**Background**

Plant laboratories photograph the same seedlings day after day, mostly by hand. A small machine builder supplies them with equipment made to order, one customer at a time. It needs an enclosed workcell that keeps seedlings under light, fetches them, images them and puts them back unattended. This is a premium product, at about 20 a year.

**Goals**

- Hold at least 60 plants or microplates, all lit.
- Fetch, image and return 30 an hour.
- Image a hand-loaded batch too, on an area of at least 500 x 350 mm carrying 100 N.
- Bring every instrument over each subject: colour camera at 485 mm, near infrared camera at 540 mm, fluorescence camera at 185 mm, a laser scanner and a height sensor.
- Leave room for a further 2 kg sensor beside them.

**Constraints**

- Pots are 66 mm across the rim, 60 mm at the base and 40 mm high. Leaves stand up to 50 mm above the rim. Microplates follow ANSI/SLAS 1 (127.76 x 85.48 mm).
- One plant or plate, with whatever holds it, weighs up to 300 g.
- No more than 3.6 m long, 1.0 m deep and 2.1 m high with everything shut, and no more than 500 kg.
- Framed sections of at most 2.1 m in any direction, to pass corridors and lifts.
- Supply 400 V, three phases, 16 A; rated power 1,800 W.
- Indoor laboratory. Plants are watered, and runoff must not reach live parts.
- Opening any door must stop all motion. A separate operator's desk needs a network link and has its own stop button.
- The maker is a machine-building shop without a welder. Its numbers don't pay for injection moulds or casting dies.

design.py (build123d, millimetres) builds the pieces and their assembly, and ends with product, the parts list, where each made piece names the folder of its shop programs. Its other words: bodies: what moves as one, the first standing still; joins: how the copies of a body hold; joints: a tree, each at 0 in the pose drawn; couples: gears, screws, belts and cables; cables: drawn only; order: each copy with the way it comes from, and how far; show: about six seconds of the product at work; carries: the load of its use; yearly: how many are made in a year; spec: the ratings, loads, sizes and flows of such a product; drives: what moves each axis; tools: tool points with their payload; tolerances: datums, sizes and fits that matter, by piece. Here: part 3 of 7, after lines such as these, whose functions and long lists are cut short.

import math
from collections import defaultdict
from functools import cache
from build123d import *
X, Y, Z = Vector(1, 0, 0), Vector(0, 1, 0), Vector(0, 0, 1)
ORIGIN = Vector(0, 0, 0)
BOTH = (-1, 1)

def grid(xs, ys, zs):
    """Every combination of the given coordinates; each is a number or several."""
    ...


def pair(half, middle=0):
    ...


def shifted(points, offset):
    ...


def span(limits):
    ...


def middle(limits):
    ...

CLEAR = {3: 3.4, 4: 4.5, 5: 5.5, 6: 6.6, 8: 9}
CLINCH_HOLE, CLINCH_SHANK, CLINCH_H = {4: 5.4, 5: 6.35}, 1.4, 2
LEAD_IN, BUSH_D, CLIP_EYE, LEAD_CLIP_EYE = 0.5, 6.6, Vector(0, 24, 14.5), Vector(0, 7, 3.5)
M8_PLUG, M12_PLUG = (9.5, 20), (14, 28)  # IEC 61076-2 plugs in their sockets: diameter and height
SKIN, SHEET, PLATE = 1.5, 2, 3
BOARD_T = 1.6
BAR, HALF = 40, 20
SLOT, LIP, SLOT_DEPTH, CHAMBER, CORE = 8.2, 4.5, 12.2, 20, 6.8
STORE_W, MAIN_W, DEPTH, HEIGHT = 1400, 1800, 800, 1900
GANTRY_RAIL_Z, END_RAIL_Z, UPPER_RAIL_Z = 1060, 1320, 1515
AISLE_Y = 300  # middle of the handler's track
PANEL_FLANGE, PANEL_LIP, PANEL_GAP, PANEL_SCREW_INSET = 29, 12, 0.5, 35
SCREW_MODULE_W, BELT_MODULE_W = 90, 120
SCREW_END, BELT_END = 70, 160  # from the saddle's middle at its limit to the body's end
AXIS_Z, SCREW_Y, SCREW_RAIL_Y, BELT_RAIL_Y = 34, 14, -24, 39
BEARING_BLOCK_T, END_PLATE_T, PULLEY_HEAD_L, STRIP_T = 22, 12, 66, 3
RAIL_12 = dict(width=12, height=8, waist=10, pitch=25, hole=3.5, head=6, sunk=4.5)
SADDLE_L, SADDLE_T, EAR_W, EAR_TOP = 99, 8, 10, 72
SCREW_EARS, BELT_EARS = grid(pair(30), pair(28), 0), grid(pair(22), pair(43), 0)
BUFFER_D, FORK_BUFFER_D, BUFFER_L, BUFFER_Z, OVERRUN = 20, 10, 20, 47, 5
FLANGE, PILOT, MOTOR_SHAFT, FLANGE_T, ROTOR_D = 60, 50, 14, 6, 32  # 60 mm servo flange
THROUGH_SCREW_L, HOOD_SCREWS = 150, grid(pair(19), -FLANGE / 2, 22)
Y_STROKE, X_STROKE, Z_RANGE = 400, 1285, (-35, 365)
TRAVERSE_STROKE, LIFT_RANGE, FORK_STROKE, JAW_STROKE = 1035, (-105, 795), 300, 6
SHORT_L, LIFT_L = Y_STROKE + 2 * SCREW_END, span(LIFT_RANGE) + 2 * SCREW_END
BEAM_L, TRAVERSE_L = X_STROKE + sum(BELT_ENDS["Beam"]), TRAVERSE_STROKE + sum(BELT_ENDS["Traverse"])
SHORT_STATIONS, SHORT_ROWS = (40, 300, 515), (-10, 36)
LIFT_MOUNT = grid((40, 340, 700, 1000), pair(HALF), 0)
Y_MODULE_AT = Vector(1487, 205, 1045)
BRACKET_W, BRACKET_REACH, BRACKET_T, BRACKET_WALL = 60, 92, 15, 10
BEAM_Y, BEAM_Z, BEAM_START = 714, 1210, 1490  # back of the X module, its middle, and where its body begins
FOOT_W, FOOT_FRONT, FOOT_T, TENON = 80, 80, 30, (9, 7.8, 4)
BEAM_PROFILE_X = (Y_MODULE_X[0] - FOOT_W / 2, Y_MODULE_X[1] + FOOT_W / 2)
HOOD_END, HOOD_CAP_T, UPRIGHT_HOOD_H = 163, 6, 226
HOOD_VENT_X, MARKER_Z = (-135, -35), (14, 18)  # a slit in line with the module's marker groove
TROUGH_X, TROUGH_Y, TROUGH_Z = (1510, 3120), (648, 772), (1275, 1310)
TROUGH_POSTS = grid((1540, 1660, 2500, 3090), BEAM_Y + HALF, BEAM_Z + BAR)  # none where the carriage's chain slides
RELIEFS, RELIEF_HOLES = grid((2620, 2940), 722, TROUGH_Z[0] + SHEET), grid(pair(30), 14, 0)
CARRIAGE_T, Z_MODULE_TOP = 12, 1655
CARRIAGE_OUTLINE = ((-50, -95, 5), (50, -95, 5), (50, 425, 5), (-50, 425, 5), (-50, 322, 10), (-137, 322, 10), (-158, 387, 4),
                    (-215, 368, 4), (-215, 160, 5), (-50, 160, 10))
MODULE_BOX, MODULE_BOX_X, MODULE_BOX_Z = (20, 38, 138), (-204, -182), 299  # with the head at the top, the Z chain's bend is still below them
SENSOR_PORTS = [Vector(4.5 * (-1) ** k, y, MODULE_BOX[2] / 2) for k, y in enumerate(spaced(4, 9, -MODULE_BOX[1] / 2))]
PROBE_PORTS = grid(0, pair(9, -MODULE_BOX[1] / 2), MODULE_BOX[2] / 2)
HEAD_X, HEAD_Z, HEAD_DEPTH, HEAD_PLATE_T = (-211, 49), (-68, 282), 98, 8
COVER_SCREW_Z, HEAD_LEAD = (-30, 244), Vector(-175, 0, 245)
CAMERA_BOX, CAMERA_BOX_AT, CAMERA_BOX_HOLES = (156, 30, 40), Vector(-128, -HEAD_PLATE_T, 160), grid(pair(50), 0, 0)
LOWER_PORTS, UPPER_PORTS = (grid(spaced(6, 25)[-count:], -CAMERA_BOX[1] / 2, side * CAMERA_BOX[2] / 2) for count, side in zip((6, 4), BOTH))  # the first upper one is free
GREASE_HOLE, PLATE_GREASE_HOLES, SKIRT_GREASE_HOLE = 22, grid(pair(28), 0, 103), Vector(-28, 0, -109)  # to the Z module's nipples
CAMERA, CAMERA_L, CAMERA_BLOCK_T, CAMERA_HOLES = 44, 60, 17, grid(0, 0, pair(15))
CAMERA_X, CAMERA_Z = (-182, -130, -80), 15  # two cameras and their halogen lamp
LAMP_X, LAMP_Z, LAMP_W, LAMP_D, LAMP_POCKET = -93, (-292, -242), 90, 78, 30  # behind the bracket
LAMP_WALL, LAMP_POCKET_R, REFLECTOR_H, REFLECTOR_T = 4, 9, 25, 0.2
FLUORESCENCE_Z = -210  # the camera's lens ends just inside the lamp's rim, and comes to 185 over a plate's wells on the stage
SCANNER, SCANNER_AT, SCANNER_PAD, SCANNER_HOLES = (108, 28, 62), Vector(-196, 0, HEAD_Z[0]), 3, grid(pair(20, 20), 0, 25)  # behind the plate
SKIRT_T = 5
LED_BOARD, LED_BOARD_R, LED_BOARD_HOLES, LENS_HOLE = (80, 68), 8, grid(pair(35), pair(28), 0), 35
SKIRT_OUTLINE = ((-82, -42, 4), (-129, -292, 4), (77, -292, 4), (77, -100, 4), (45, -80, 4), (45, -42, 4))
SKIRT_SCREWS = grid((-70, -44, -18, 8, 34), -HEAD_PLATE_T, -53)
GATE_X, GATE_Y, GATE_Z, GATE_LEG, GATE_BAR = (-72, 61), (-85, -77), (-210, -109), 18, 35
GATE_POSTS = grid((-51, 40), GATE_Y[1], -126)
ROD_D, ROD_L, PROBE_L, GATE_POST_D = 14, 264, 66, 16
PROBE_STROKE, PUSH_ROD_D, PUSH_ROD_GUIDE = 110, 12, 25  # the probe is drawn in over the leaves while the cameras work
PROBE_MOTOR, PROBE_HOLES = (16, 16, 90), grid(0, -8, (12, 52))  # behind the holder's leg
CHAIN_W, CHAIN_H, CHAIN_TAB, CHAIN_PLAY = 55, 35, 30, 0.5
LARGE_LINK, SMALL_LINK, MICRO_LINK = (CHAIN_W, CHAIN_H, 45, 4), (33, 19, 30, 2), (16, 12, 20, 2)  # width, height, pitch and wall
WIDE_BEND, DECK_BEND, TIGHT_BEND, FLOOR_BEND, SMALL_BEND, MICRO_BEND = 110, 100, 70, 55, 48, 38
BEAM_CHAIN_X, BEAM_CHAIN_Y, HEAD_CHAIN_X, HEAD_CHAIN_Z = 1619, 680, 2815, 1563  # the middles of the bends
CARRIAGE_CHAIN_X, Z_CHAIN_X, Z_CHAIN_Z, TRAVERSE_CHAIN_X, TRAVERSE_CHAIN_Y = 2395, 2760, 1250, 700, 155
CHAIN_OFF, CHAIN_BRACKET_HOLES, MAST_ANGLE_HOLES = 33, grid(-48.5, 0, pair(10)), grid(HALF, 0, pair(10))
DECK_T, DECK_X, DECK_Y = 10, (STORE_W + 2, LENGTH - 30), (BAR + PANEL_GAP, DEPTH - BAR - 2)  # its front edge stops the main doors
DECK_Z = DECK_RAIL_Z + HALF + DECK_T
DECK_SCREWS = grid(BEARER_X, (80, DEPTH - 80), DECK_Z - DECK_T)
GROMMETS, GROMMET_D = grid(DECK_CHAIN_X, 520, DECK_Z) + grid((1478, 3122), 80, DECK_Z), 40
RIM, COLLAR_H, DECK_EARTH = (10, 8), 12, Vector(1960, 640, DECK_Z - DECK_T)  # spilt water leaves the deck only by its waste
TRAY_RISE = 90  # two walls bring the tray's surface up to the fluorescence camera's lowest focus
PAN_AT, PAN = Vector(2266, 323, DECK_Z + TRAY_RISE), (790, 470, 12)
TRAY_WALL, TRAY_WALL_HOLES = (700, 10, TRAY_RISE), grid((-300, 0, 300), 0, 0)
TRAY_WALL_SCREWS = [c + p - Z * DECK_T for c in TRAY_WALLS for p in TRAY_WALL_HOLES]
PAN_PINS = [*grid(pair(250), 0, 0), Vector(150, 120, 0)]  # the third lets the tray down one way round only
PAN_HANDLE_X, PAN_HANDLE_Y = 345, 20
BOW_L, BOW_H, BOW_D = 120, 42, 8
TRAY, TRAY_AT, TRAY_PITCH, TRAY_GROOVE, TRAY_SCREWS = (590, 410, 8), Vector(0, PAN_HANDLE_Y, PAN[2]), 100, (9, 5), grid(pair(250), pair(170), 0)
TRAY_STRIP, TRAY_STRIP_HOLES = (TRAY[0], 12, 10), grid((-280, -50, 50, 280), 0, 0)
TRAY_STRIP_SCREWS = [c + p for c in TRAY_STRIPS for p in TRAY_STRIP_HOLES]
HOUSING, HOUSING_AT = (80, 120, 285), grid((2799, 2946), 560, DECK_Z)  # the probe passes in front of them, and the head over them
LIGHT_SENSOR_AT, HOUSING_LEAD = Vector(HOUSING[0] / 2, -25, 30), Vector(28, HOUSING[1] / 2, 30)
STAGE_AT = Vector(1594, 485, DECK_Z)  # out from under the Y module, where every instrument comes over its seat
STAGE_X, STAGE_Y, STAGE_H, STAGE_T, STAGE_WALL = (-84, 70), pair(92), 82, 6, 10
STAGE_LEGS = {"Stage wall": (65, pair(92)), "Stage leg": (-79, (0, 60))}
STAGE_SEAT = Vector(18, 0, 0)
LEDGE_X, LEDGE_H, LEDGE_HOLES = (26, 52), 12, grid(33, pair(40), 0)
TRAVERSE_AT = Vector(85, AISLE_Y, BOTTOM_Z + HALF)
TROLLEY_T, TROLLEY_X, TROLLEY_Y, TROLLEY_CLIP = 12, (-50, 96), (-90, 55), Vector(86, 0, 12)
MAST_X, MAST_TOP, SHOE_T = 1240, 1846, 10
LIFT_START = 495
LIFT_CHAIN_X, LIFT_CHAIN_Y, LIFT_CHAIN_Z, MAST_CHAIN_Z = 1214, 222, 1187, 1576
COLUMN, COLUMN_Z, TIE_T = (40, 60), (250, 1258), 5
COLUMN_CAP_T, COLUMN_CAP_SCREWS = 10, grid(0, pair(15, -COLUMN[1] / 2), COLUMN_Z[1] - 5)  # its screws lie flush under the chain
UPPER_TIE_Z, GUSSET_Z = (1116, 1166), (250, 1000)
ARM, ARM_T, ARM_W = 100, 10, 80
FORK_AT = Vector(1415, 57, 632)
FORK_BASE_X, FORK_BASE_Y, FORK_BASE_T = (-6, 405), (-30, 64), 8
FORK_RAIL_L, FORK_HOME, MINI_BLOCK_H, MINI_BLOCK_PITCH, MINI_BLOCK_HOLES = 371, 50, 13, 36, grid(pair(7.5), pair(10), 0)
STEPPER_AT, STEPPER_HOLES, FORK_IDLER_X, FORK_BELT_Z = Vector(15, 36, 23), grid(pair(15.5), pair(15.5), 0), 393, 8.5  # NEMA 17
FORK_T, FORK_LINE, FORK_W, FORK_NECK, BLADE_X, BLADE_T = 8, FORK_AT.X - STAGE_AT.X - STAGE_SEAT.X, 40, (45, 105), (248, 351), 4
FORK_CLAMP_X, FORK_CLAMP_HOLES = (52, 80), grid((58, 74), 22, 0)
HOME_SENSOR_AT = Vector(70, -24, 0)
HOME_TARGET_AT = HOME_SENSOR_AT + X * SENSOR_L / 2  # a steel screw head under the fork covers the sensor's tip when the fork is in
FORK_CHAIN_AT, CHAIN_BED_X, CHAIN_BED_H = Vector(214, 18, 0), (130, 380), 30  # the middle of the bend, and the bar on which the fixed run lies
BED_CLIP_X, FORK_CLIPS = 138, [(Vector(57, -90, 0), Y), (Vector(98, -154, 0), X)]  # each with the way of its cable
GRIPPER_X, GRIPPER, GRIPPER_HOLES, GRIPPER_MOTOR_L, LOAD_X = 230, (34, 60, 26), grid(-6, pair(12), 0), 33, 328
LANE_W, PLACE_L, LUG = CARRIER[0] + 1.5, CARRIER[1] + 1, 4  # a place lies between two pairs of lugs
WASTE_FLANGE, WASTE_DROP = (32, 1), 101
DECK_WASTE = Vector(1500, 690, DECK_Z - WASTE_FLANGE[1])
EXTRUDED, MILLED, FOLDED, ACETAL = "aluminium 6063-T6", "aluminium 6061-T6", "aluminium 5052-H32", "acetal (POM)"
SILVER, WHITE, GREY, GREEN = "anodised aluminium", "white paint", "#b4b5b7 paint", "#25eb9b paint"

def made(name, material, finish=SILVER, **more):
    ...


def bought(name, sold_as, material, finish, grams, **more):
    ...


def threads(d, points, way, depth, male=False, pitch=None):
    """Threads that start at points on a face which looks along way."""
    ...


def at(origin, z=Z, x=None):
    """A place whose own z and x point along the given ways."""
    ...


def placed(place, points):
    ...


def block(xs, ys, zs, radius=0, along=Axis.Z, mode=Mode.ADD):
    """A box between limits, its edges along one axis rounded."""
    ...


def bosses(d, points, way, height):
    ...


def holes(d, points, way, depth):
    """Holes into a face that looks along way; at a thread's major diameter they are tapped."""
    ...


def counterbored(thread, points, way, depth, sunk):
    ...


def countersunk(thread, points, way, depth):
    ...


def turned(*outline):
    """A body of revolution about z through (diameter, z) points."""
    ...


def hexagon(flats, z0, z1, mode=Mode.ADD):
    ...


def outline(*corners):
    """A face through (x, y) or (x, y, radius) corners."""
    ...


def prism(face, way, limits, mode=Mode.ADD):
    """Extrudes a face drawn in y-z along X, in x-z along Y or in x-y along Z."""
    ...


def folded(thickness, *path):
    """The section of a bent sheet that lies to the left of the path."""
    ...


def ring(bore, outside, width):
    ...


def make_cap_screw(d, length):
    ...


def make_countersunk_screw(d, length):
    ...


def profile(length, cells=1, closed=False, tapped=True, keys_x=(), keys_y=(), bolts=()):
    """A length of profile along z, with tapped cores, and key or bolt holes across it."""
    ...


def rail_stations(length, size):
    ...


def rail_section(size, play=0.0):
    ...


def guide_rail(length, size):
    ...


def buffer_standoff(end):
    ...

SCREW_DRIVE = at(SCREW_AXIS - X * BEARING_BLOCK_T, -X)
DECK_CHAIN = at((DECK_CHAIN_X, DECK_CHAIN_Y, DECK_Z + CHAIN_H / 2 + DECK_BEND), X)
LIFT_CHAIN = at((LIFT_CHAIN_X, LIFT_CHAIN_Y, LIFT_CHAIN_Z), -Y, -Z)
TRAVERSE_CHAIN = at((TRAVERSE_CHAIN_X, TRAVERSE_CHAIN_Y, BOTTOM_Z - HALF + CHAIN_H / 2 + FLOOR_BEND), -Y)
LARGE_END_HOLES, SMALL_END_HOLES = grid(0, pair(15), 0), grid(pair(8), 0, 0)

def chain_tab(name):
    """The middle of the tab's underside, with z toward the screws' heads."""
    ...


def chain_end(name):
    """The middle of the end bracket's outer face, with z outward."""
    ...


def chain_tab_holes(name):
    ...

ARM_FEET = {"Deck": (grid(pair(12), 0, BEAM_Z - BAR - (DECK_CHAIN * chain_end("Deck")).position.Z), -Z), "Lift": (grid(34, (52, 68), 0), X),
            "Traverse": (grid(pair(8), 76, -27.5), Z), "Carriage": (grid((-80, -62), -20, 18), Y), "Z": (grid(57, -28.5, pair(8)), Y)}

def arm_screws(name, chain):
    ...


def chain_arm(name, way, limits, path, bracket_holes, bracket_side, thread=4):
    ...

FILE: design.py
@made("Lift chain arm", FOLDED, GREY)
def make_lift_chain_arm():
    foot = ARM_FEET["Lift"][0][1]
    return chain_arm("Lift", Z, pair(15), [(foot.X, foot.Y + 10), (foot.X, 31), (0, 31), (0, -25)], LARGE_END_HOLES, -X)


@made("Traverse chain arm", FOLDED, GREY)
def make_traverse_chain_arm():
    foot = ARM_FEET["Traverse"][0][0]
    return chain_arm("Traverse", X, pair(15), [(-25, 0), (57, 0), (57, foot.Z), (foot.Y + 12, foot.Z)], LARGE_END_HOLES, -Z)


@made("Carriage chain arm", FOLDED, GREY)
def make_carriage_chain_arm():
    foot = ARM_FEET["Carriage"][0][0]
    return chain_arm("Carriage", X, (foot.X - 10, 16), [(foot.Y, foot.Z + 10), (foot.Y, 0), (10, 0)], SMALL_END_HOLES, -Z)


@made("Z chain arm", FOLDED, GREY)
def make_z_chain_arm():
    foot = ARM_FEET["Z"][0][0]
    return chain_arm("Z", Z, pair(15), [(-10, -PLATE), (38, -PLATE), (38, foot.Y), (foot.X + 10, foot.Y)], placed(at(ORIGIN, Y, Z), SMALL_END_HOLES), Y)


ANGLE_NUTS = grid(0, pair(15, -CHAIN_OFF), 0)


@made("Angle bracket", FOLDED, GREY)
def make_angle_bracket():
    with BuildPart() as bracket:
        prism(folded(PLATE, (PLATE, -60), (PLATE, 0), (-60, 0)), Z, pair(19))
        holes(CLEAR[5], CHAIN_BRACKET_HOLES, Y, PLATE)
        holes(CLINCH_HOLE[4], ANGLE_NUTS, -X, PLATE)
    return bracket.part


# ---- Gantry

FOOT_Y, FOOT_Z = Y_MODULE_AT.Y + SHORT_L - SCREW_END, Y_MODULE_AT.Z + EAR_TOP
CARRIAGE_AT = Vector(BEAM_START + BEAM_L - BELT_END, BEAM_Y - EAR_TOP - CARRIAGE_T, BEAM_Z)
Z_MODULE = at((CARRIAGE_AT.X, CARRIAGE_AT.Y, Z_MODULE_TOP), -Y, -Z)
HEAD_AT = Vector(CARRIAGE_AT.X, CARRIAGE_AT.Y - EAR_TOP, Z_MODULE_TOP - SCREW_END - Z_RANGE[1])
BEAM_CHAIN = at((BEAM_CHAIN_X, BEAM_CHAIN_Y, TROUGH_Z[0] + SHEET + CHAIN_H / 2 + WIDE_BEND), -Y)
CARRIAGE_CHAIN = at((CARRIAGE_CHAIN_X, middle(TROUGH_Y), TROUGH_Z[0] + SHEET + SMALL_LINK[0] / 2), -Z)
Z_CHAIN = at((Z_CHAIN_X, CARRIAGE_AT.Y - SMALL_LINK[0] / 2, Z_CHAIN_Z), -Y, Z)
HEAD_CHAIN = at((HEAD_CHAIN_X, CARRIAGE_AT.Y - CHAIN_OFF, HEAD_CHAIN_Z), Y, -Z)
BRACKET_TOP = Y_MODULE_AT.Z - GANTRY_RAIL_Z + BAR
BRACKET_HOLES = {side: grid([Y_MODULE_AT.X - STORE_W - BAR + side * y for y in SHORT_ROWS], 0, -BRACKET_T) for side in BOTH}
BRACKET_SLOT_SCREWS, BRACKET_SIDE_SCREWS = grid(-HALF, pair(18), 0), grid(BRACKET_WALL, pair(19), HALF)
FOOT_STEP = BEAM_Z - BAR - FOOT_Z
FOOT_SLOT_SCREWS = grid((-25, 0, 25), BEAM_Y + HALF - FOOT_Y, FOOT_STEP)


@made("Gantry bracket", MILLED)
def make_gantry_bracket():
    with BuildPart() as bracket:
        block((PANEL_LIP + 0.5 - BAR, 0), pair(BRACKET_W / 2), (-BRACKET_T, 0))
        block((0, BRACKET_REACH), pair(BRACKET_W / 2), (-BRACKET_T, BRACKET_TOP))
        for side in BOTH:  # a key passes under the module to the side screws
            block((BRACKET_WALL, 2 * BRACKET_REACH), (9 * side, BRACKET_W * side), (HALF - 7, BRACKET_TOP), 4.5, mode=Mode.SUBTRACT)
        holes(CLEAR[5], BRACKET_SIDE_SCREWS, X, BRACKET_WALL)
        holes(CLEAR[6], BRACKET_SLOT_SCREWS, Z, BRACKET_T)
        counterbored(5, BRACKET_HOLES[-1] + BRACKET_HOLES[1], -Z, BRACKET_T + BRACKET_TOP, 17)
    return bracket.part


@made("Beam foot", MILLED)
def make_beam_foot():
    step = BEAM_Y - FOOT_Y
    with BuildPart() as foot:
        block(pair(FOOT_W / 2), (-FOOT_FRONT, step), (0, FOOT_T))
        block(pair(FOOT_W / 2), (step, step + BAR), (0, FOOT_STEP))
        for x in pair((FOOT_W - TENON[0]) / 2):  # tenons in the beam's slot keep it square
            block(pair(TENON[0] / 2, x), pair(TENON[1] / 2, step + HALF), (0, FOOT_STEP + TENON[2]))
        counterbored(5, placed(at(Z * FOOT_T, Z, Y), SCREW_EARS), Z, FOOT_T, 9)
        counterbored(6, shifted(FOOT_SLOT_SCREWS, -Z * FOOT_STEP), -Z, FOOT_STEP, FOOT_STEP - 25)
    return foot.part


@made("Beam profile", EXTRUDED)
def make_beam_profile():
    return profile(span(BEAM_PROFILE_X), cells=2, tapped=False)


HOOD_TOP, HOOD_SIDES = AXIS_Z + FLANGE / 2, (SKIN - SCREW_MODULE_W / 2, SCREW_Y + FLANGE / 2 + 0.5)
HOOD_CAP_SCREWS = grid(HOOD_CAP_T / 2 - HOOD_END, (-15, 28), HOOD_TOP)


@made("Y motor hood", FOLDED)
def make_y_motor_hood():
    right, left, top = HOOD_SIDES[0] - SKIN, HOOD_SIDES[1] + SKIN, HOOD_TOP + SKIN
    with BuildPart() as hood:
        prism(folded(SKIN, (left, 0), (left, top), (right + 12, top), (right, top - 12), (right, 0)), X, (-HOOD_END, -BEARING_BLOCK_T - 0.5))
        holes(CLEAR[3], placed(SCREW_DRIVE, HOOD_SCREWS) + HOOD_CAP_SCREWS, -Z, SKIN)
        block(HOOD_VENT_X, (right, left), MARKER_Z, 1, Axis.Y, Mode.SUBTRACT)
    return hood.part


@made("Hood end cap", MILLED, WHITE)
def make_hood_end_cap():
    right, left = HOOD_SIDES[0] + 0.4, HOOD_SIDES[1] - 0.4
    with BuildPart() as cap:
        prism(outline((left, 0, 2), (left, HOOD_TOP, 2), (right + 12, HOOD_TOP, 2), (right, HOOD_TOP - 12, 2), (right, 0, 2)), X, (-HOOD_END, HOOD_CAP_T - HOOD_END))
        holes(3, HOOD_CAP_SCREWS, Z, 9)
        holes(CLEAR[5], grid(-HOOD_END, (-30, -15, 0, 15, 30), 8), -X, HOOD_CAP_T)  # vents
    return cap.part


@made("X motor hood", FOLDED)
def make_x_motor_hood():
    side, front = FLANGE / 2 + SKIN + 0.5, -FLANGE / 2 - SKIN
    with BuildPart() as hood:
        prism(folded(SKIN, (-side, -6), (-side, front), (side, front), (side, FLANGE / 2 - 4)), Z, (0.5, UPRIGHT_HOOD_H - 3 * SKIN))
        prism(folded(SKIN, (FLANGE / 2 - 4, UPRIGHT_HOOD_H), (front, UPRIGHT_HOOD_H), (front, 100)), X, pair(side - 3 * SKIN))
        holes(CLEAR[3], HOOD_SCREWS, Y, SKIN)
    return hood.part


RELIEF_SCREWS = [c + p for c in RELIEFS for p in RELIEF_HOLES]
TROUGH_AT = Vector(TROUGH_X[0], TROUGH_Y[0], TROUGH_Z[0])
TROUGH_NUTS = shifted(placed(BEAM_CHAIN, chain_tab_holes("Beam")) + placed(CARRIAGE_CHAIN, chain_tab_holes("Carriage")) + RELIEF_SCREWS, -TROUGH_AT - Z * SHEET)
TROUGH_EARTH = Vector(span(TROUGH_X) - 110, span(TROUGH_Y) - 18, 0)


@made("Cable trough", FOLDED)
def make_cable_trough():
    width, height = span(TROUGH_Y), span(TROUGH_Z)
    with BuildPart() as trough:
        prism(folded(SHEET, (0, height), (0, 0), (width, 0), (width, height)), X, (0, span(TROUGH_X)))
        holes(CLEAR[5], [Vector(p.X, p.Y, TROUGH_Z[0]) - TROUGH_AT for p in TROUGH_POSTS], -Z, SHEET)
        holes(CLINCH_HOLE[4], TROUGH_NUTS, -Z, SHEET)
        holes(CLINCH_HOLE[5], [TROUGH_EARTH], -Z, SHEET)
    return trough.part


@bought("Trough spacer", "aluminium spacer 20 x 25, bore 5.3", "aluminium", "aluminium", 20)
def make_trough_spacer():
    return ring(5.3, 20, TROUGH_Z[0] - BEAM_Z - BAR)


@bought("Strain relief", "cable clamp block 82 x 44 x 56, for a bundle of 24", "PA6", "#3c3c3e plastic", 70)
def make_strain_relief():
    with BuildPart() as clamp:
        block(pair(41), pair(21), (0, 56), 4, Axis.Y)
        holes(26, [Vector(41, -5, 18)], X, 82)
        counterbored(4, shifted(RELIEF_HOLES, Z * 56), Z, 56, 52)
    return clamp.part


def angle_place(chain, name):
    """Where the angle bracket stands that holds a chain's tab."""
    first, second = placed(chain, chain_tab_holes(name))
    return at((first + second) / 2 + Y * CHAIN_OFF)


CARRIAGE_LEAD, CARRIAGE_CLIPS = Vector(-75, CARRIAGE_T, 240), [Vector(38, CARRIAGE_T, 205), Vector(-24, CARRIAGE_T, 350)]
MODULE_BOX_HOLES = grid(0, 0, pair(MODULE_BOX[2] / 2 - 9))
Z_MODULE_SCREWS = placed(Z_MODULE, grid(SHORT_STATIONS, SHORT_ROWS, -CARRIAGE_T))


@made("Carriage plate", MILLED, "#85868a anodised aluminium")
def make_carriage_plate():
    with BuildPart() as plate:
        prism(outline(*CARRIAGE_OUTLINE), Y, (0, CARRIAGE_T))
        counterbored(5, placed(at(ORIGIN, -Y), BELT_EARS), -Y, CARRIAGE_T, 6)
        counterbored(5, shifted(Z_MODULE_SCREWS, -CARRIAGE_AT), Y, CARRIAGE_T, 7)
        holes(5, shifted(placed(angle_place(HEAD_CHAIN, "Head"), CHAIN_BRACKET_HOLES), -CARRIAGE_AT), -Y, CARRIAGE_T)
        holes(5, CARRIAGE_CLIPS, Y, CARRIAGE_T)
        holes(4, shifted(arm_screws("Carriage", CARRIAGE_CHAIN), -CARRIAGE_AT), Y, CARRIAGE_T)
        holes(4, shifted(placed(Z_CHAIN, chain_tab_holes("Z")), -CARRIAGE_AT), -Y, CARRIAGE_T)
        holes(GROMMET_D, [CARRIAGE_LEAD], Y, CARRIAGE_T)
        holes(4, [c + p for c in grid(MODULE_BOX_X, 0, MODULE_BOX_Z) for p in MODULE_BOX_HOLES], -Y, CARRIAGE_T)
    return plate.part


def round_plugs(size, points, way):
    """Keyed round plugs, screwed into their sockets."""
    d, height = size
    bosses(d, points, way, height / 2)
    bosses(d - 2, points, way, height)


def module_box(ports):
    width, depth, height = MODULE_BOX
    with BuildPart() as box:
        block(pair(width / 2), (-depth, 0), pair(height / 2), 2)
        counterbored(4, shifted(MODULE_BOX_HOLES, -Y * depth), -Y, depth, depth - 4)
        round_plugs(M8_PLUG, ports, Z)
    return box.part


@bought("Sensor junction box", "passive sensor junction box, 4 ports M8", "PBT", "white plastic", 90)
def make_sensor_junction_box():
    return module_box(SENSOR_PORTS)


@bought("Probe drive", "DC positioning drive 24 V 1 A, with current limit and encoder input, 2 ports M8", "PBT", "#3f8f96 plastic", 90)
def make_probe_drive():
    return module_box(PROBE_PORTS)


# ---- Head

HEAD_EARS = placed(at(-Y * HEAD_PLATE_T, -Y, Z), SCREW_EARS)
SKIRT_FRONT = -HEAD_PLATE_T - SKIRT_T
LAMP_AT = Vector(LAMP_X, LAMP_D / 2 - HEAD_PLATE_T, LAMP_Z[0])
LAMP_SCREWS = grid(pair(16), -LAMP_D / 2, span(LAMP_Z) - 8)
LAMP_LEAD, LAMP_LEAD_D, THERMAL_PAD_T = Vector(29, 0, span(LAMP_Z)), 14, 0.25
OPTICS = dict(zip(("Visible camera", "Infrared camera", "Halogen lamp", "Fluorescence camera"),
                  grid(CAMERA_X, -HEAD_PLATE_T, CAMERA_Z) + grid(LAMP_X, -HEAD_PLATE_T, FLUORESCENCE_Z)))
ROD_AT = Vector(GATE_X[0] + 5, GATE_Y[1] + PROBE_MOTOR[1] / 2, GATE_Z[0])


@made("Head plate", MILLED)
def make_head_plate():
    with BuildPart() as plate:
        block(HEAD_X, (-HEAD_PLATE_T, 0), (HEAD_Z[0] + 4, HEAD_Z[1] - 4), 3, Axis.Y)
        holes(CLEAR[5], HEAD_EARS, -Y, HEAD_PLATE_T)
        holes(4, SKIRT_SCREWS, -Y, HEAD_PLATE_T)
        holes(GROMMET_D, [HEAD_LEAD], Y, HEAD_PLATE_T)
        holes(GREASE_HOLE, PLATE_GREASE_HOLES, Y, HEAD_PLATE_T)
        holes(4, shifted(CAMERA_BOX_HOLES, CAMERA_BOX_AT), -Y, HEAD_PLATE_T)
        holes(CLEAR[4], shifted(SCANNER_HOLES, SCANNER_AT), Y, HEAD_PLATE_T)
        holes(4, shifted(arm_screws("Z", Z_CHAIN), -HEAD_AT), Y, HEAD_PLATE_T)
        countersunk(4, [c + p for c in grid(CAMERA_X, 0, CAMERA_Z) for p in CAMERA_HOLES], Y, HEAD_PLATE_T)
        for x, way in zip(HEAD_X, (-X, X)):
            holes(4, grid(x, -HEAD_PLATE_T / 2, COVER_SCREW_Z), way, 10)
    return plate.part

@made("Head cover", FOLDED, GREEN)
def make_head_cover():
    left, right = HEAD_X[0] - SKIN, HEAD_X[1] + SKIN
    with BuildPart() as cover:
        prism(folded(SKIN, (left, 2), (left, -HEAD_DEPTH), (right, -HEAD_DEPTH), (right, 2)), Z, HEAD_Z)
        holes(CLEAR[4], grid(right, -HEAD_PLATE_T / 2, COVER_SCREW_Z), X, right - left)
    return cover.part


@made("Head bracket", FOLDED, "#6db86a paint")
def make_head_bracket():
    with BuildPart() as bracket:
        prism(outline(*SKIRT_OUTLINE), Y, (SKIRT_FRONT, -HEAD_PLATE_T))
        for p in SKIRT_SCREWS + GATE_POSTS:
            holes(CLEAR[4], grid(p.X, SKIRT_FRONT, p.Z), -Y, SKIRT_T)
        holes(GREASE_HOLE, [SKIRT_GREASE_HOLE], Y, -SKIRT_FRONT)
        countersunk(4, shifted(shifted(LAMP_SCREWS, LAMP_AT) + shifted(CAMERA_HOLES, OPTICS["Fluorescence camera"]), -Y * SKIRT_T), -Y, SKIRT_T)
    return bracket.part


@made("Camera spacer", MILLED, "black anodised aluminium")
def make_camera_spacer():
    with BuildPart() as spacer:
        block(pair(15), (-CAMERA_BLOCK_T, 0), pair(25), 3, Axis.Y)
        holes(CLEAR[4], CAMERA_HOLES, Y, CAMERA_BLOCK_T)
    return spacer.part


@bought("Camera junction box", "camera junction box with Ethernet switch, power and trigger, 10 ports M12, 8 A", "PBT", "dark grey plastic", 260)
def make_camera_junction_box():
    width, depth, height = CAMERA_BOX
    with BuildPart() as box:
        block(pair(width / 2), (-depth, 0), pair(height / 2), 3, Axis.Y)
        counterbored(4, shifted(CAMERA_BOX_HOLES, -Y * depth), -Y, depth, depth - 4)
        round_plugs(M12_PLUG, UPPER_PORTS, Z)
        round_plugs(M12_PLUG, LOWER_PORTS, -Z)
    return box.part


def camera(lens):
    """It looks down, with its mounting face on y = 0."""
    axis = -Y * CAMERA / 2
    with BuildPart() as unit:
        block(pair(CAMERA / 2), (-CAMERA, 0), pair(CAMERA_L / 2), 3)
        bosses(25.4, [axis - Z * CAMERA_L / 2], -Z, 6)  # C-mount
        bosses(lens, [axis - Z * (CAMERA_L / 2 + 6)], -Z, 42)
        holes(lens - 6, [axis - Z * (CAMERA_L / 2 + 48)], -Z, 3)
        bosses(14, [axis + Z * CAMERA_L / 2], Z, 12)  # keyed M12 plug
        holes(4, CAMERA_HOLES, Y, 10)
    return unit.part


@bought("Visible camera", "colour camera 24 V 4 W with C-mount lens, 20 x 15 degrees", "aluminium", "black paint", 290, threads=threads(4, CAMERA_HOLES, Y, 10))
def make_visible_camera():
    return camera(32)


@bought("Infrared camera", "near infrared camera 24 V 6 W with C-mount lens and 1450 nm filter", "aluminium", "dark red paint", 420, threads=threads(4, CAMERA_HOLES, Y, 10))
def make_infrared_camera():
    return camera(42)


@bought("Fluorescence camera", "CCD camera 24 V 4 W with C-mount lens and long-pass filter", "aluminium", "#2f5a38 paint", 300, threads=threads(4, CAMERA_HOLES, Y, 10))
def make_fluorescence_camera():
    return camera(32)


@bought("Halogen lamp", "halogen flood lamp 24 V 20 W, 400 to 2500 nm, 36 degrees, in a finned case with glass", "aluminium", "black paint", 160,
        threads=threads(4, CAMERA_HOLES, Y, 10))
def make_halogen_lamp():  # the light of the colour and the infrared camera
    axis = -Y * CAMERA / 2
    with BuildPart() as lamp:
        block(pair(CAMERA / 2), (-CAMERA, 0), pair(CAMERA_L / 2), 3)
        with Locations(-Y * CAMERA), GridLocations(7, 0, 5, 1):
            Box(3, 12, CAMERA_L, mode=Mode.SUBTRACT)
        bosses(42, [axis - Z * CAMERA_L / 2], -Z, 45)
        holes(35, [axis - Z * (CAMERA_L / 2 + 45)], -Z, 3)  # MR11 reflector
        bosses(14, [axis + Z * CAMERA_L / 2], Z, 12)  # keyed M12 plug
        holes(4, CAMERA_HOLES, Y, 10)
    return lamp.part


@bought("Laser scanner", "3D laser line scanner 24 V 6 W, class 1", "aluminium", "white paint", 380, threads=threads(4, SCANNER_HOLES, -Y, 10))
def make_laser_scanner():  # its line lies along y, and the X axis sweeps it
    width, depth, height = SCANNER
    with BuildPart() as scanner:
        block(pair(width / 2), (SCANNER_PAD, SCANNER_PAD + depth), (0, height), 4)
        block((-10, width / 2 - 4), (0, SCANNER_PAD), (10, height - 10))
        holes(20, grid(pair(32), SCANNER_PAD + depth / 2, 0), -Z, 2)  # windows
        holes(4, SCANNER_HOLES, -Y, 10)
    return scanner.part


@made("Lamp housing", MILLED, "#6db86a paint")
def make_lamp_housing():
    with BuildPart() as housing:  # the LED array's heat sink and shade
        block(pair(LAMP_W / 2), pair(LAMP_D / 2), (0, span(LAMP_Z)), 8)
        block(pair(LAMP_W / 2 - LAMP_WALL), pair(LAMP_D / 2 - LAMP_WALL), (0, LAMP_POCKET), LAMP_POCKET_R, mode=Mode.SUBTRACT)
        Hole(LENS_HOLE / 2)
        holes(LAMP_LEAD_D, [LAMP_LEAD], Z, span(LAMP_Z))
        holes(3, shifted(LED_BOARD_HOLES, Z * LAMP_POCKET), -Z, span(LAMP_Z) - LAMP_POCKET)
        holes(4, LAMP_SCREWS, -Y, 13)
    return housing.part


@bought("Reflector", "self-adhesive mirror film, 95 % specular at 450 nm, 0.2 thick, cut to 25 x 288", "PET", "chrome", 2, flexible=True)
def make_reflector():  # it lines the shade, and throws the light that falls there to the edges of the field
    with BuildPart() as film:
        with BuildSketch():
            RectangleRounded(LAMP_W - 2 * LAMP_WALL, LAMP_D - 2 * LAMP_WALL, LAMP_POCKET_R)
            offset(amount=-REFLECTOR_T, mode=Mode.SUBTRACT)
        extrude(amount=REFLECTOR_H)
    return film.part


@made("LED array board", "FR4", "white plastic")
def make_led_array_board():
    with BuildPart() as board:
        block(pair(LED_BOARD[0] / 2), pair(LED_BOARD[1] / 2), (0, BOARD_T), LED_BOARD_R)
        Hole(LENS_HOLE / 2)
        holes(3.2, LED_BOARD_HOLES, -Z, BOARD_T)
    return board.part


@bought("Thermal pad", "thermal pad of glass-cloth silicone, 0.25 thick, insulating, 1.6 W/mK, cut to 80 x 68", "silicone", "grey rubber", 3)
def make_thermal_pad():
    with BuildPart() as pad:
        block(pair(LED_BOARD[0] / 2), pair(LED_BOARD[1] / 2), (-THERMAL_PAD_T, 0), LED_BOARD_R)
        Hole(LENS_HOLE / 2)
        holes(3.2, LED_BOARD_HOLES, Z, THERMAL_PAD_T)
        holes(LAMP_LEAD_D, [X * LAMP_LEAD.X], Z, THERMAL_PAD_T)
    return pad.part


@made("Probe holder", MILLED, "#22d36f paint")
def make_probe_holder():
    with BuildPart() as gate:
        block(GATE_X, GATE_Y, GATE_Z)
        block((GATE_X[0] + GATE_LEG, GATE_X[1] - GATE_LEG), GATE_Y, (GATE_Z[0] - 20, GATE_Z[1] - GATE_BAR), 6, Axis.Y, Mode.SUBTRACT)
        countersunk(4, shifted(GATE_POSTS, -Y * span(GATE_Y)), -Y, span(GATE_Y))
        holes(CLEAR[3], shifted(PROBE_HOLES, ROD_AT), Y, span(GATE_Y))
    return gate.part


def tapped_rod(d, length, thread, depth):
    with BuildPart() as rod:
        turned((0, 0), (d, 0), (d, length), (0, length))
        holes(thread, [ORIGIN], -Z, depth)
        holes(thread, [Z * length], Z, depth)
    return rod.part


@made("Holder post", MILLED, "#22d36f paint")
def make_holder_post():
    return tapped_rod(GATE_POST_D, SKIRT_FRONT - GATE_Y[1], 4, 15)


PROBE_CYLINDER = f"miniature electric cylinder 24 V 5 W, stroke {PROBE_STROKE}, 20 N, 30 mm/s, self-locking lead screw, with encoder"


@bought("Probe cylinder", PROBE_CYLINDER, "aluminium", "#6b4526 anodised aluminium", 85, threads=threads(3, PROBE_HOLES, -Y, 5))
def make_probe_cylinder():
    (width, depth, height), barrel = PROBE_MOTOR, ROD_L - PROBE_STROKE - 3
    with BuildPart() as cylinder:
        block(pair(width / 2), pair(depth / 2), (0, height), 2)
        bosses(ROD_D, [ORIGIN], -Z, barrel)
        holes(PUSH_ROD_D + 0.1, [-Z * barrel], -Z, PUSH_ROD_GUIDE + PROBE_STROKE)
        holes(3, PROBE_HOLES, -Y, 5)
        round_plugs(M8_PLUG, [Z * height], Z)
    return cylinder.part


@bought("Probe rod", PROBE_CYLINDER, "aluminium", "#6b4526 anodised aluminium", 25, threads=threads(8, [ORIGIN], -Z, 15))
def make_probe_rod():
    with BuildPart() as rod:
        bosses(PUSH_ROD_D, [ORIGIN], Z, PROBE_STROKE + 3 + PUSH_ROD_GUIDE)
        holes(8, [ORIGIN], -Z, 15)
    return rod.part


@bought("Probe sensor", "ultrasonic height sensor 24 V, 13 x 66, stud M8", "PBT", "white plastic", 18, threads=threads(8, [Z * 12], Z, 12, male=True))
def make_probe_sensor():
    with BuildPart() as sensor:
        turned((0, 12), (8, 12), (8, 0), (15, 0), (15, -22), (9, -22), (9, -30), (13, -30), (13, -52), (7, -54), (7, -PROBE_L), (0, -PROBE_L))
    return sensor.part


# ---- Deck, tray, stage and housings


def leg_screws(name, z):
    x, ys = STAGE_LEGS[name]
    return grid(x, pair(0.3 * span(ys), middle(ys)), z)


HOUSING_ANGLE = at((0, HOUSING[1] / 2, PLATE), -X, -Z)


@made("Deck", MILLED, "#a2a2a4 anodised aluminium")
def make_deck():
    with BuildPart() as deck:
        block(DECK_X, DECK_Y, (DECK_Z - DECK_T, DECK_Z), 3)
        countersunk(5, shifted(DECK_SCREWS, Z * DECK_T), Z, DECK_T)
        holes(GROMMET_D, GROMMETS, Z, DECK_T)
        holes(WASTE_FLANGE[0], [DECK_WASTE], -Z, WASTE_FLANGE[1])
        holes(22.5, [DECK_WASTE], Z, DECK_T)
        holes(6, shifted(PAN_PINS, PAN_AT - Z * TRAY_RISE), Z, DECK_T)
        countersunk(4, TRAY_WALL_SCREWS, -Z, DECK_T)
        holes(4, placed(DECK_CHAIN, chain_tab_holes("Deck")), Z, DECK_T)
        holes(5, [DECK_EARTH], -Z, DECK_T)
        countersunk(4, [STAGE_AT + p for name in STAGE_LEGS for p in leg_screws(name, -DECK_T)], -Z, DECK_T)
        holes(CLEAR[4], [c + p - Z * PLATE for c in HOUSING_AT for p in placed(HOUSING_ANGLE, ANGLE_NUTS)], Z, DECK_T)
    return deck.part


def sealing_data(kind, d, length):
    return dict(sold_as=f"sealing {kind} screw M{d} x {length}, hexagon socket, with an O-ring under its head", material="stainless steel", finish="stainless steel",
                grams=round(d * d * length / 140, 1), threads=threads(d, [ORIGIN], Z, length, male=True))


@bought("Deck screw", **sealing_data("countersunk", 5, 20))
def make_deck_screw():
    return make_countersunk_screw(5, 20)


@bought("Stage screw", **sealing_data("countersunk", 4, 20))
def make_stage_screw():
    return make_countersunk_screw(4, 20)


@bought("Housing screw", **sealing_data("cap", 4, 16))
def make_housing_screw():
    return make_cap_screw(4, 16)


@bought("Deck rim", "self-adhesive sealing strip 10 x 8, solid, 4.9 m", "rubber EPDM", "#a2a2a4 plastic", 440)
def make_deck_rim():
    width, height = RIM
    with BuildPart() as rim:
        block(DECK_X, DECK_Y, (0, height), 3)
        block(*[(low + width, high - width) for low, high in (DECK_X, DECK_Y)], (0, height), mode=Mode.SUBTRACT)
    return rim.part


def bundle_grommet(collar):
    with BuildPart() as grommet:
        turned((GROMMET_D - 4, -DECK_T), (GROMMET_D, -DECK_T), (GROMMET_D, 0), (GROMMET_D + 6, 0), (GROMMET_D + 6, collar), (GROMMET_D - 4, collar))
    return grommet.part


@bought("Bundle grommet", "cable grommet for a 40 mm hole, push fit", "rubber EPDM", "grey rubber", 9)
def make_bundle_grommet():
    return bundle_grommet(1.5)


@bought("Deck grommet", "cable grommet for a 40 mm hole, push fit, with a 12 mm collar", "rubber EPDM", "grey rubber", 14)
def make_deck_grommet():
    return bundle_grommet(COLLAR_H)


@made("Tray wall", MILLED, "#8d8d8f anodised aluminium")
def make_tray_wall():  # carries the tray's pan along one of its long sides
    length, width, height = TRAY_WALL
    with BuildPart() as wall:
        block(pair(length / 2), pair(width / 2), (0, height))
        holes(4, TRAY_WALL_HOLES, -Z, 14)
    return wall.part


@bought("Tray standoff", f"hexagon standoff M6 x {TRAY_RISE}, male to female, stainless steel", "stainless steel", "stainless steel", 60,
        threads=threads(6, [ORIGIN], Z, 9, male=True) + threads(6, [Z * TRAY_RISE], Z, 12))
def make_tray_standoff():  # lifts a tray pin to the pan
    return buffer_standoff(SCREW_END + TRAY_RISE)


@bought("Tray pin", "screw-in locating pin 8 x 17, with a 60 degree cone nose, stud M6 x 9", "stainless steel", "ground steel", 9,
        threads=threads(6, [ORIGIN], Z, 9, male=True))
def make_tray_pin():
    with BuildPart() as pin:
        turned((0, -9), (6, -9), (6, 0), (8, 0), (8, 12), (2.2, 17), (0, 17))
        hexagon(10, 0, 5)
    return pin.part


BOW_FEET = grid(pair(PAN_HANDLE_X), pair(BOW_L / 2, PAN_HANDLE_Y), PAN[2])


@made("Tray pan", FOLDED, "#a2a2a4 anodised aluminium")
def make_tray_pan():
    w, d, h = PAN[0] / 2, PAN[1] / 2, PAN[2]
    with BuildPart() as pan:
        prism(folded(SHEET, (w, 0), (w, h), (-w, h), (-w, 0)), Y, pair(d - 3 * SHEET))
        prism(folded(SHEET, (d, 0), (d, h), (-d, h), (-d, 0)), X, pair(w - 3 * SHEET))
        holes(CLEAR[4], BOW_FEET + shifted(TRAY_SCREWS, TRAY_AT), Z, SHEET)
        holes(8.5, shifted(PAN_PINS, Z * h), Z, SHEET)
    return pan.part


@made("Slotted tray", MILLED, "#dcdcdc anodised aluminium")
def make_slotted_tray():
    with BuildPart() as tray:
        block(pair(TRAY[0] / 2), pair(TRAY[1] / 2), (0, TRAY[2]), 3)
        with Locations((0, 0, TRAY[2])), GridLocations(TRAY_PITCH, 0, 5, 1):
            Box(TRAY_GROOVE[0], TRAY[1], 2 * TRAY_GROOVE[1], mode=Mode.SUBTRACT)
        holes(4, TRAY_SCREWS, -Z, TRAY[2])
        holes(4, TRAY_STRIP_SCREWS, Z, TRAY[2])
        holes(CLEAR[8], shifted(PAN_PINS, Z * PAN[2] - TRAY_AT), -Z, 6)
    return tray.part


@made("Tray strip", MILLED, "#dcdcdc anodised aluminium")
def make_tray_strip():
    length, width, height = TRAY_STRIP
    with BuildPart() as strip:
        block(pair(length / 2), pair(width / 2), (0, height))
        countersunk(4, shifted(TRAY_STRIP_HOLES, Z * height), Z, height)
    return strip.part


@bought("Tray handle", "bow handle 8 x 120 x 42, tapped M4", "stainless steel", "white paint", 70, threads=threads(4, grid(0, pair(BOW_L / 2), 0), -Z, 10))
def make_tray_handle():
    with BuildPart() as handle:
        with BuildLine(Plane.YZ):
            FilletPolyline((-BOW_L / 2, 0), (-BOW_L / 2, BOW_H - BOW_D / 2), (BOW_L / 2, BOW_H - BOW_D / 2), (BOW_L / 2, 0), radius=12)
        with BuildSketch(), Locations((0, -BOW_L / 2)):
            Circle(BOW_D / 2)
        sweep()
        holes(4, grid(0, pair(BOW_L / 2), 0), -Z, 10)
    return handle.part


@made("Upright housing", EXTRUDED, "#c9c9cb paint")
def make_upright_housing():
    w, d, h = HOUSING[0] / 2, HOUSING[1] / 2, HOUSING[2]
    with BuildPart() as tube:
        block(pair(w), pair(d), (0, h))
        block(pair(w - PLATE), pair(d - PLATE), (0, h), mode=Mode.SUBTRACT)
        holes(CLINCH_HOLE[5], placed(HOUSING_ANGLE, CHAIN_BRACKET_HOLES), Y, PLATE)
        holes(CLEAR[6], [LIGHT_SENSOR_AT], X, PLATE)
        holes(BUSH_D, [HOUSING_LEAD], Y, PLATE)  # the sensor's lead
    return tube.part


@bought("Housing cap", "ribbed plug for tube 120 x 80 x 3", "LDPE", "#b9b9bb plastic", 45)
def make_housing_cap():
    w, d = HOUSING[0] / 2, HOUSING[1] / 2
    with BuildPart() as cap:
        block(pair(w), pair(d), (0, 3))
        block(pair(w - PLATE), pair(d - PLATE), (-15, 0))
        block(pair(w - PLATE - 2), pair(d - PLATE - 2), (-15, 0), mode=Mode.SUBTRACT)
    return cap.part


@bought("Light sensor", "stray light sensor 24 V, head 20, stud M6", "PBT", "#1f5a48 plastic", 12, threads=threads(6, [ORIGIN], Z, 10, male=True))
def make_light_sensor():
    with BuildPart() as sensor:
        turned((0, -10), (6, -10), (6, 0), (20, 0), (20, 6), (12, 10), (0, 10))
    return sensor.part


def stage_leg(name):
    x, ys = STAGE_LEGS[name]
    with BuildPart() as leg:
        block(pair(STAGE_WALL / 2, x), ys, (0, STAGE_H))
        holes(4, leg_screws(name, 0), -Z, 14)
        holes(4, leg_screws(name, STAGE_H), Z, 14)
    return leg.part


@made("Stage wall", MILLED, "#8d8d8f anodised aluminium")
def make_stage_wall():
    return stage_leg("Stage wall")


@made("Stage leg", MILLED, "#8d8d8f anodised aluminium")
def make_stage_leg():
    return stage_leg("Stage leg")


@made("Stage top", MILLED, "#a2a2a4 anodised aluminium")
def make_stage_top():
    (left, right), (front, rear) = STAGE_X, STAGE_Y
    with BuildPart() as top:
        prism(outline((left, front, 45), (right, front, 25), (right, rear, 25), (left, rear, 30)), Z, (0, STAGE_T))
        countersunk(4, [p for name in STAGE_LEGS for p in leg_screws(name, STAGE_T)], Z, STAGE_T)
        holes(3, shifted([ORIGIN, *LEDGE_HOLES, *[-p for p in LEDGE_HOLES]], STAGE_SEAT), -Z, STAGE_T)
    return top.part


@made("Stage ledge", ACETAL, "white plastic")
def make_stage_ledge():
    with BuildPart() as ledge:
        block(LEDGE_X, pair(PLACE_L / 2 + LUG), (0, LEDGE_H))
        block((LANE_W / 2, LEDGE_X[1]), pair(PLACE_L / 2 - 12), (0, LEDGE_H + LUG))
        for y in pair((PLACE_L + LUG) / 2):
            block((LEDGE_X[0] + 5, LEDGE_X[0] + 15), pair(LUG / 2, y), (0, LEDGE_H + LUG))
        countersunk(3, shifted(LEDGE_HOLES, Z * LEDGE_H), Z, LEDGE_H)
    return ledge.part


# ---- Handler

TROLLEY_AT = TRAVERSE_AT + Vector(TRAVERSE_L - BELT_END, 0, EAR_TOP)
MAST_FOOT, MAST_FRONT = TROLLEY_AT.Z + TROLLEY_T, AISLE_Y - BAR
MAST_CORES = grid(MAST_X - TROLLEY_AT.X, pair(HALF), 0)
LIFT_MODULE = at((MAST_X + HALF, AISLE_Y, LIFT_START), X, Z)
MAST_ANGLE_AT = Vector(MAST_X - HALF, AISLE_Y + BAR, MAST_CHAIN_Z - chain_tab("Mast").position.X)
MAST_CHAIN = at((MAST_ANGLE_AT.X - CHAIN_H / 2 - TIGHT_BEND, MAST_ANGLE_AT.Y + CHAIN_OFF, MAST_CHAIN_Z), Y, -Z)
MAST_ANGLE_NUTS = grid(PLATE, pair(15, CHAIN_OFF), 0)
COLUMN_AT = Vector(LIFT_CHAIN_X - TIGHT_BEND - CHAIN_H / 2, MAST_FRONT - TIE_T, 0)
COLUMN_SCREW_X = COLUMN_AT.X - COLUMN[0] / 2
TIES = {"Column tie": (pair(14, middle(UPPER_TIE_Z)), pair(14, middle(UPPER_TIE_Z))), "Mast gusset": ((265, 295), (280, 620, 970))}
COLUMN_NUTS = [(shifted(placed(LIFT_CHAIN, chain_tab_holes("Lift")), -COLUMN_AT - X * PLATE), -X),
               (grid(-COLUMN[0] / 2, -PLATE, [z for heights, _ in TIES.values() for z in heights]), -Y)]
ARM_AT = Vector(MAST_X + HALF + EAR_TOP, AISLE_Y, FORK_AT.Z - FORK_BASE_T - ARM_T)
ARM_EARS = placed(LIFT_MODULE, shifted(SCREW_EARS, Vector(SCREW_END - LIFT_RANGE[0], 0, EAR_TOP + ARM_T)))
FORK_UNIT = at(FORK_AT, Z, Y)
FORK_CHAIN = at(FORK_CHAIN_AT + Z * (CHAIN_BED_H + MICRO_LINK[0] / 2), Z, -X)
FORK_END_SCREWS = placed(FORK_CHAIN * chain_end("Fork"), SMALL_END_HOLES)
BED_CLIP = Vector(BED_CLIP_X, FORK_CHAIN_AT.Y + MICRO_BEND, CHAIN_BED_H)
FORK_BASE_SCREWS, BED_SCREWS = (grid(pair(25, AISLE_Y - FORK_AT.Y), y, z) for y, z in ((14, 0), (BED_CLIP.Y, CHAIN_BED_H)))  # down into the lift arm
FORK_RAIL_SCREWS = grid([FORK_HOME + FORK_STROKE / 2 + s for s in rail_stations(FORK_RAIL_L, RAIL_12)], 0, 0)
FORK_BUFFERS = grid(pair(FORK_RAIL_L / 2 + FORK_BUFFER_D / 2 + 0.3, FORK_HOME + FORK_STROKE / 2), 0, 0)
FORK_BLOCKS = grid(pair(MINI_BLOCK_PITCH / 2, FORK_HOME), 0, 0)
FORK_SCREWS = shifted([c + p for c in FORK_BLOCKS for p in MINI_BLOCK_HOLES] + FORK_CLAMP_HOLES, Z * (MINI_BLOCK_H + FORK_T))
GRIPPER_AT = Vector(GRIPPER_X, FORK_LINE, MINI_BLOCK_H + FORK_T)
FORK_SENSOR_AT = Vector(BLADE_X[0] - 12, FORK_LINE, MINI_BLOCK_H + BLADE_T)


@made("Trolley plate", MILLED)
def make_trolley_plate():
    with BuildPart() as plate:
        block(TROLLEY_X, TROLLEY_Y, (0, TROLLEY_T), 4)
        counterbored(5, shifted(BELT_EARS, Z * TROLLEY_T), Z, TROLLEY_T, 6)
        countersunk(8, MAST_CORES, -Z, TROLLEY_T)
        holes(5, [TROLLEY_CLIP], Z, TROLLEY_T)
        holes(4, shifted(arm_screws("Traverse", TRAVERSE_CHAIN), -TROLLEY_AT), Z, TROLLEY_T)
    return plate.part


@made("Mast", EXTRUDED)
def make_mast():
    with BuildPart() as mast:
        add(profile(MAST_TOP - MAST_FOOT, cells=2))
        holes(CLEAR[4], [Vector(p.Y, HALF, LIFT_START + p.X - MAST_FOOT) for p in LIFT_MOUNT], Y, BAR)
    return mast.part


@made("Mast shoe", ACETAL, "black plastic")
def make_mast_shoe():  # runs in the slot of the upper track
    with BuildPart() as shoe:
        block(pair(HALF), pair(BAR), (0, SHOE_T), 3)
        block(pair(HALF), pair(SLOT / 2 - 0.2), (0, SHOE_T + 9))
        countersunk(8, grid(0, pair(HALF), SHOE_T), Z, SHOE_T)
    return shoe.part


@made("Mast angle", FOLDED, GREY)
def make_mast_angle():
    with BuildPart() as angle:
        prism(folded(PLATE, (0, 60), (0, 0), (BAR - 5, 0)), Z, pair(19))
        holes(CLEAR[5], MAST_ANGLE_HOLES, -Y, PLATE)
        holes(CLINCH_HOLE[4], MAST_ANGLE_NUTS, X, PLATE)
    return angle.part


@made("Chain column", EXTRUDED, WHITE)
def make_chain_column():
    with BuildPart() as channel:
        block((-COLUMN[0], 0), (-COLUMN[1], 0), COLUMN_Z)
        block((-COLUMN[0], -PLATE), (PLATE - COLUMN[1], -PLATE), COLUMN_Z, mode=Mode.SUBTRACT)
        for points, way in COLUMN_NUTS:
            holes(CLINCH_HOLE[4], points, way, PLATE)
        countersunk(3, COLUMN_CAP_SCREWS, X, PLATE)
    return channel.part


@made("Column cap", MILLED, WHITE)
def make_column_cap():
    with BuildPart() as cap:
        block((-COLUMN[0], -PLATE), pair(COLUMN[1] / 2 - PLATE - PANEL_GAP, -COLUMN[1] / 2), (COLUMN_Z[1] - COLUMN_CAP_T, COLUMN_Z[1]))
        holes(CLEAR[8], grid(-COLUMN[0] / 2, -COLUMN[1] / 2, COLUMN_Z[1]), Z, COLUMN_CAP_T)
        holes(3, shifted(COLUMN_CAP_SCREWS, -X * PLATE), X, 10)
    return cap.part


def tie_plate(name, *corners):
    with BuildPart() as plate:
        prism(outline(*corners), Y, (-TIE_T, 0))
        holes(CLEAR[4], grid(COLUMN_SCREW_X - MAST_X, 0, TIES[name][0]), Y, TIE_T)
        holes(CLEAR[5], grid(0, 0, TIES[name][1]), Y, TIE_T)
    return plate.part


@made("Column tie", FOLDED, "#1fb41f paint")
def make_column_tie():
    left, (low, high) = COLUMN_SCREW_X - MAST_X - 15, UPPER_TIE_Z
    return tie_plate("Column tie", (left, low, 3), (18, low, 3), (18, high, 3), (left, high, 3))


@made("Mast gusset", FOLDED, "#8d8d8f paint")
def make_mast_gusset():
    left, (low, high) = COLUMN_SCREW_X - MAST_X - 15, GUSSET_Z
    return tie_plate("Mast gusset", (left, low, 3), (18, low, 3), (18, high, 3), (-25, high, 3), (-92, low + 62, 10), (left, low + 62, 3))


@made("Lift arm", MILLED)
def make_lift_arm():
    with BuildPart() as angle:
        block((0, ARM), pair(ARM_W / 2), (0, ARM_T))
        block((0, ARM_T), pair(ARM_W / 2), (0, ARM))
        holes(CLEAR[5], shifted(ARM_EARS, -ARM_AT), X, ARM_T)
        holes(4, shifted(arm_screws("Lift", LIFT_CHAIN), -ARM_AT), X, ARM_T)
        holes(5, shifted(placed(FORK_UNIT, FORK_BASE_SCREWS + BED_SCREWS), -ARM_AT), Z, ARM)
    return angle.part


@made("Fork base", MILLED, "#77787a anodised aluminium")
def make_fork_base():
    with BuildPart() as base:
        block(FORK_BASE_X, FORK_BASE_Y, (-FORK_BASE_T, 0), 3)
        holes(3, [*FORK_RAIL_SCREWS, HOME_SENSOR_AT], Z, FORK_BASE_T)
        holes(4, FORK_BUFFERS, Z, FORK_BASE_T)
        countersunk(5, FORK_BASE_SCREWS, Z, FORK_BASE_T)
        holes(CLEAR[5], BED_SCREWS, Z, CHAIN_BED_H + FORK_BASE_T)
        with BuildSketch(), Locations((FORK_IDLER_X, STEPPER_AT.Y)):  # the idler slides to tighten the belt
            SlotCenterToCenter(6, CLEAR[5])
        extrude(amount=-FORK_BASE_T, mode=Mode.SUBTRACT)
        countersunk(3, shifted(STEPPER_HOLES, Vector(STEPPER_AT.X, STEPPER_AT.Y, -FORK_BASE_T)), -Z, FORK_BASE_T)
    return base.part


@made("Chain bed", MILLED, "#77787a anodised aluminium")
def make_chain_bed():
    with BuildPart() as bed:
        block(CHAIN_BED_X, pair(7.5, BED_CLIP.Y), (0, CHAIN_BED_H))
        countersunk(5, BED_SCREWS, Z, CHAIN_BED_H)
        holes(4, placed(FORK_CHAIN, chain_tab_holes("Fork")), Z, 10)
        holes(3, [BED_CLIP], Z, 10)
    return bed.part


@bought("Fork guide rail", "profile rail miniature 12, 371 long", "bearing steel", "ground steel", 250)
def make_fork_guide_rail():
    return guide_rail(FORK_RAIL_L, RAIL_12)


@bought("Fork guide block", "profile rail carriage miniature 12, standard, 2.84 kN", "bearing steel", "ground steel", 34,
        threads=threads(3, shifted(MINI_BLOCK_HOLES, Z * MINI_BLOCK_H), Z, 3.5))
def make_fork_guide_block():
    with BuildPart() as carriage:
        block(pair(10.85), pair(13.5), (3, MINI_BLOCK_H))
        block(pair(17.35), pair(13), (3, MINI_BLOCK_H - 0.5))
        prism(rail_section(RAIL_12, 0.05), X, pair(18), Mode.SUBTRACT)
        holes(3, shifted(MINI_BLOCK_HOLES, Z * MINI_BLOCK_H), Z, 3.5)
    return carriage.part


@made("Fork", MILLED, "#8d8d8f anodised aluminium")
def make_fork():
    near, far, top = FORK_LINE + FORK_W / 2, FORK_LINE - FORK_W / 2, MINI_BLOCK_H + FORK_T
    with BuildPart() as fork:
        prism(outline((19, 15, 3), (FORK_CLAMP_X[0], 15, 6), (FORK_CLAMP_X[0], 34, 3), (FORK_CLAMP_X[1] + 2, 34, 3), (FORK_CLAMP_X[1] + 2, 0, 10),
                      (FORK_NECK[1], -25, 10), (FORK_NECK[1], near, 10), (BLADE_X[1], near, 8), (BLADE_X[1], far, 8), (FORK_NECK[0], far, 3),
                      (FORK_NECK[0], -45, 10), (19, -15, 3)), Z, (MINI_BLOCK_H, top))
        block(BLADE_X, (far, near), (FORK_SENSOR_AT.Z, top), mode=Mode.SUBTRACT)
        block(pair(50, BLADE_X[0]), pair(5, FORK_LINE), (FORK_SENSOR_AT.Z, top), 4.5, mode=Mode.SUBTRACT)  # for the sensor under the gripper
        holes(3, [FORK_SENSOR_AT], Z, BLADE_T)
        holes(8, [HOME_TARGET_AT + Z * top], Z, FORK_T)
        holes(CLEAR[4], FORK_END_SCREWS, Z, FORK_T)
        holes(3, [p + Z * top for p, _ in FORK_CLIPS], Z, FORK_T)
        counterbored(3, FORK_SCREWS, Z, FORK_T, 3)
        countersunk(3, shifted(GRIPPER_HOLES, GRIPPER_AT - Z * FORK_T), -Z, FORK_T)
    return fork.part


STEPPER = "NEMA 17 stepper motor with encoder, 42 x 40, D shaft 5, 0.42 N m"
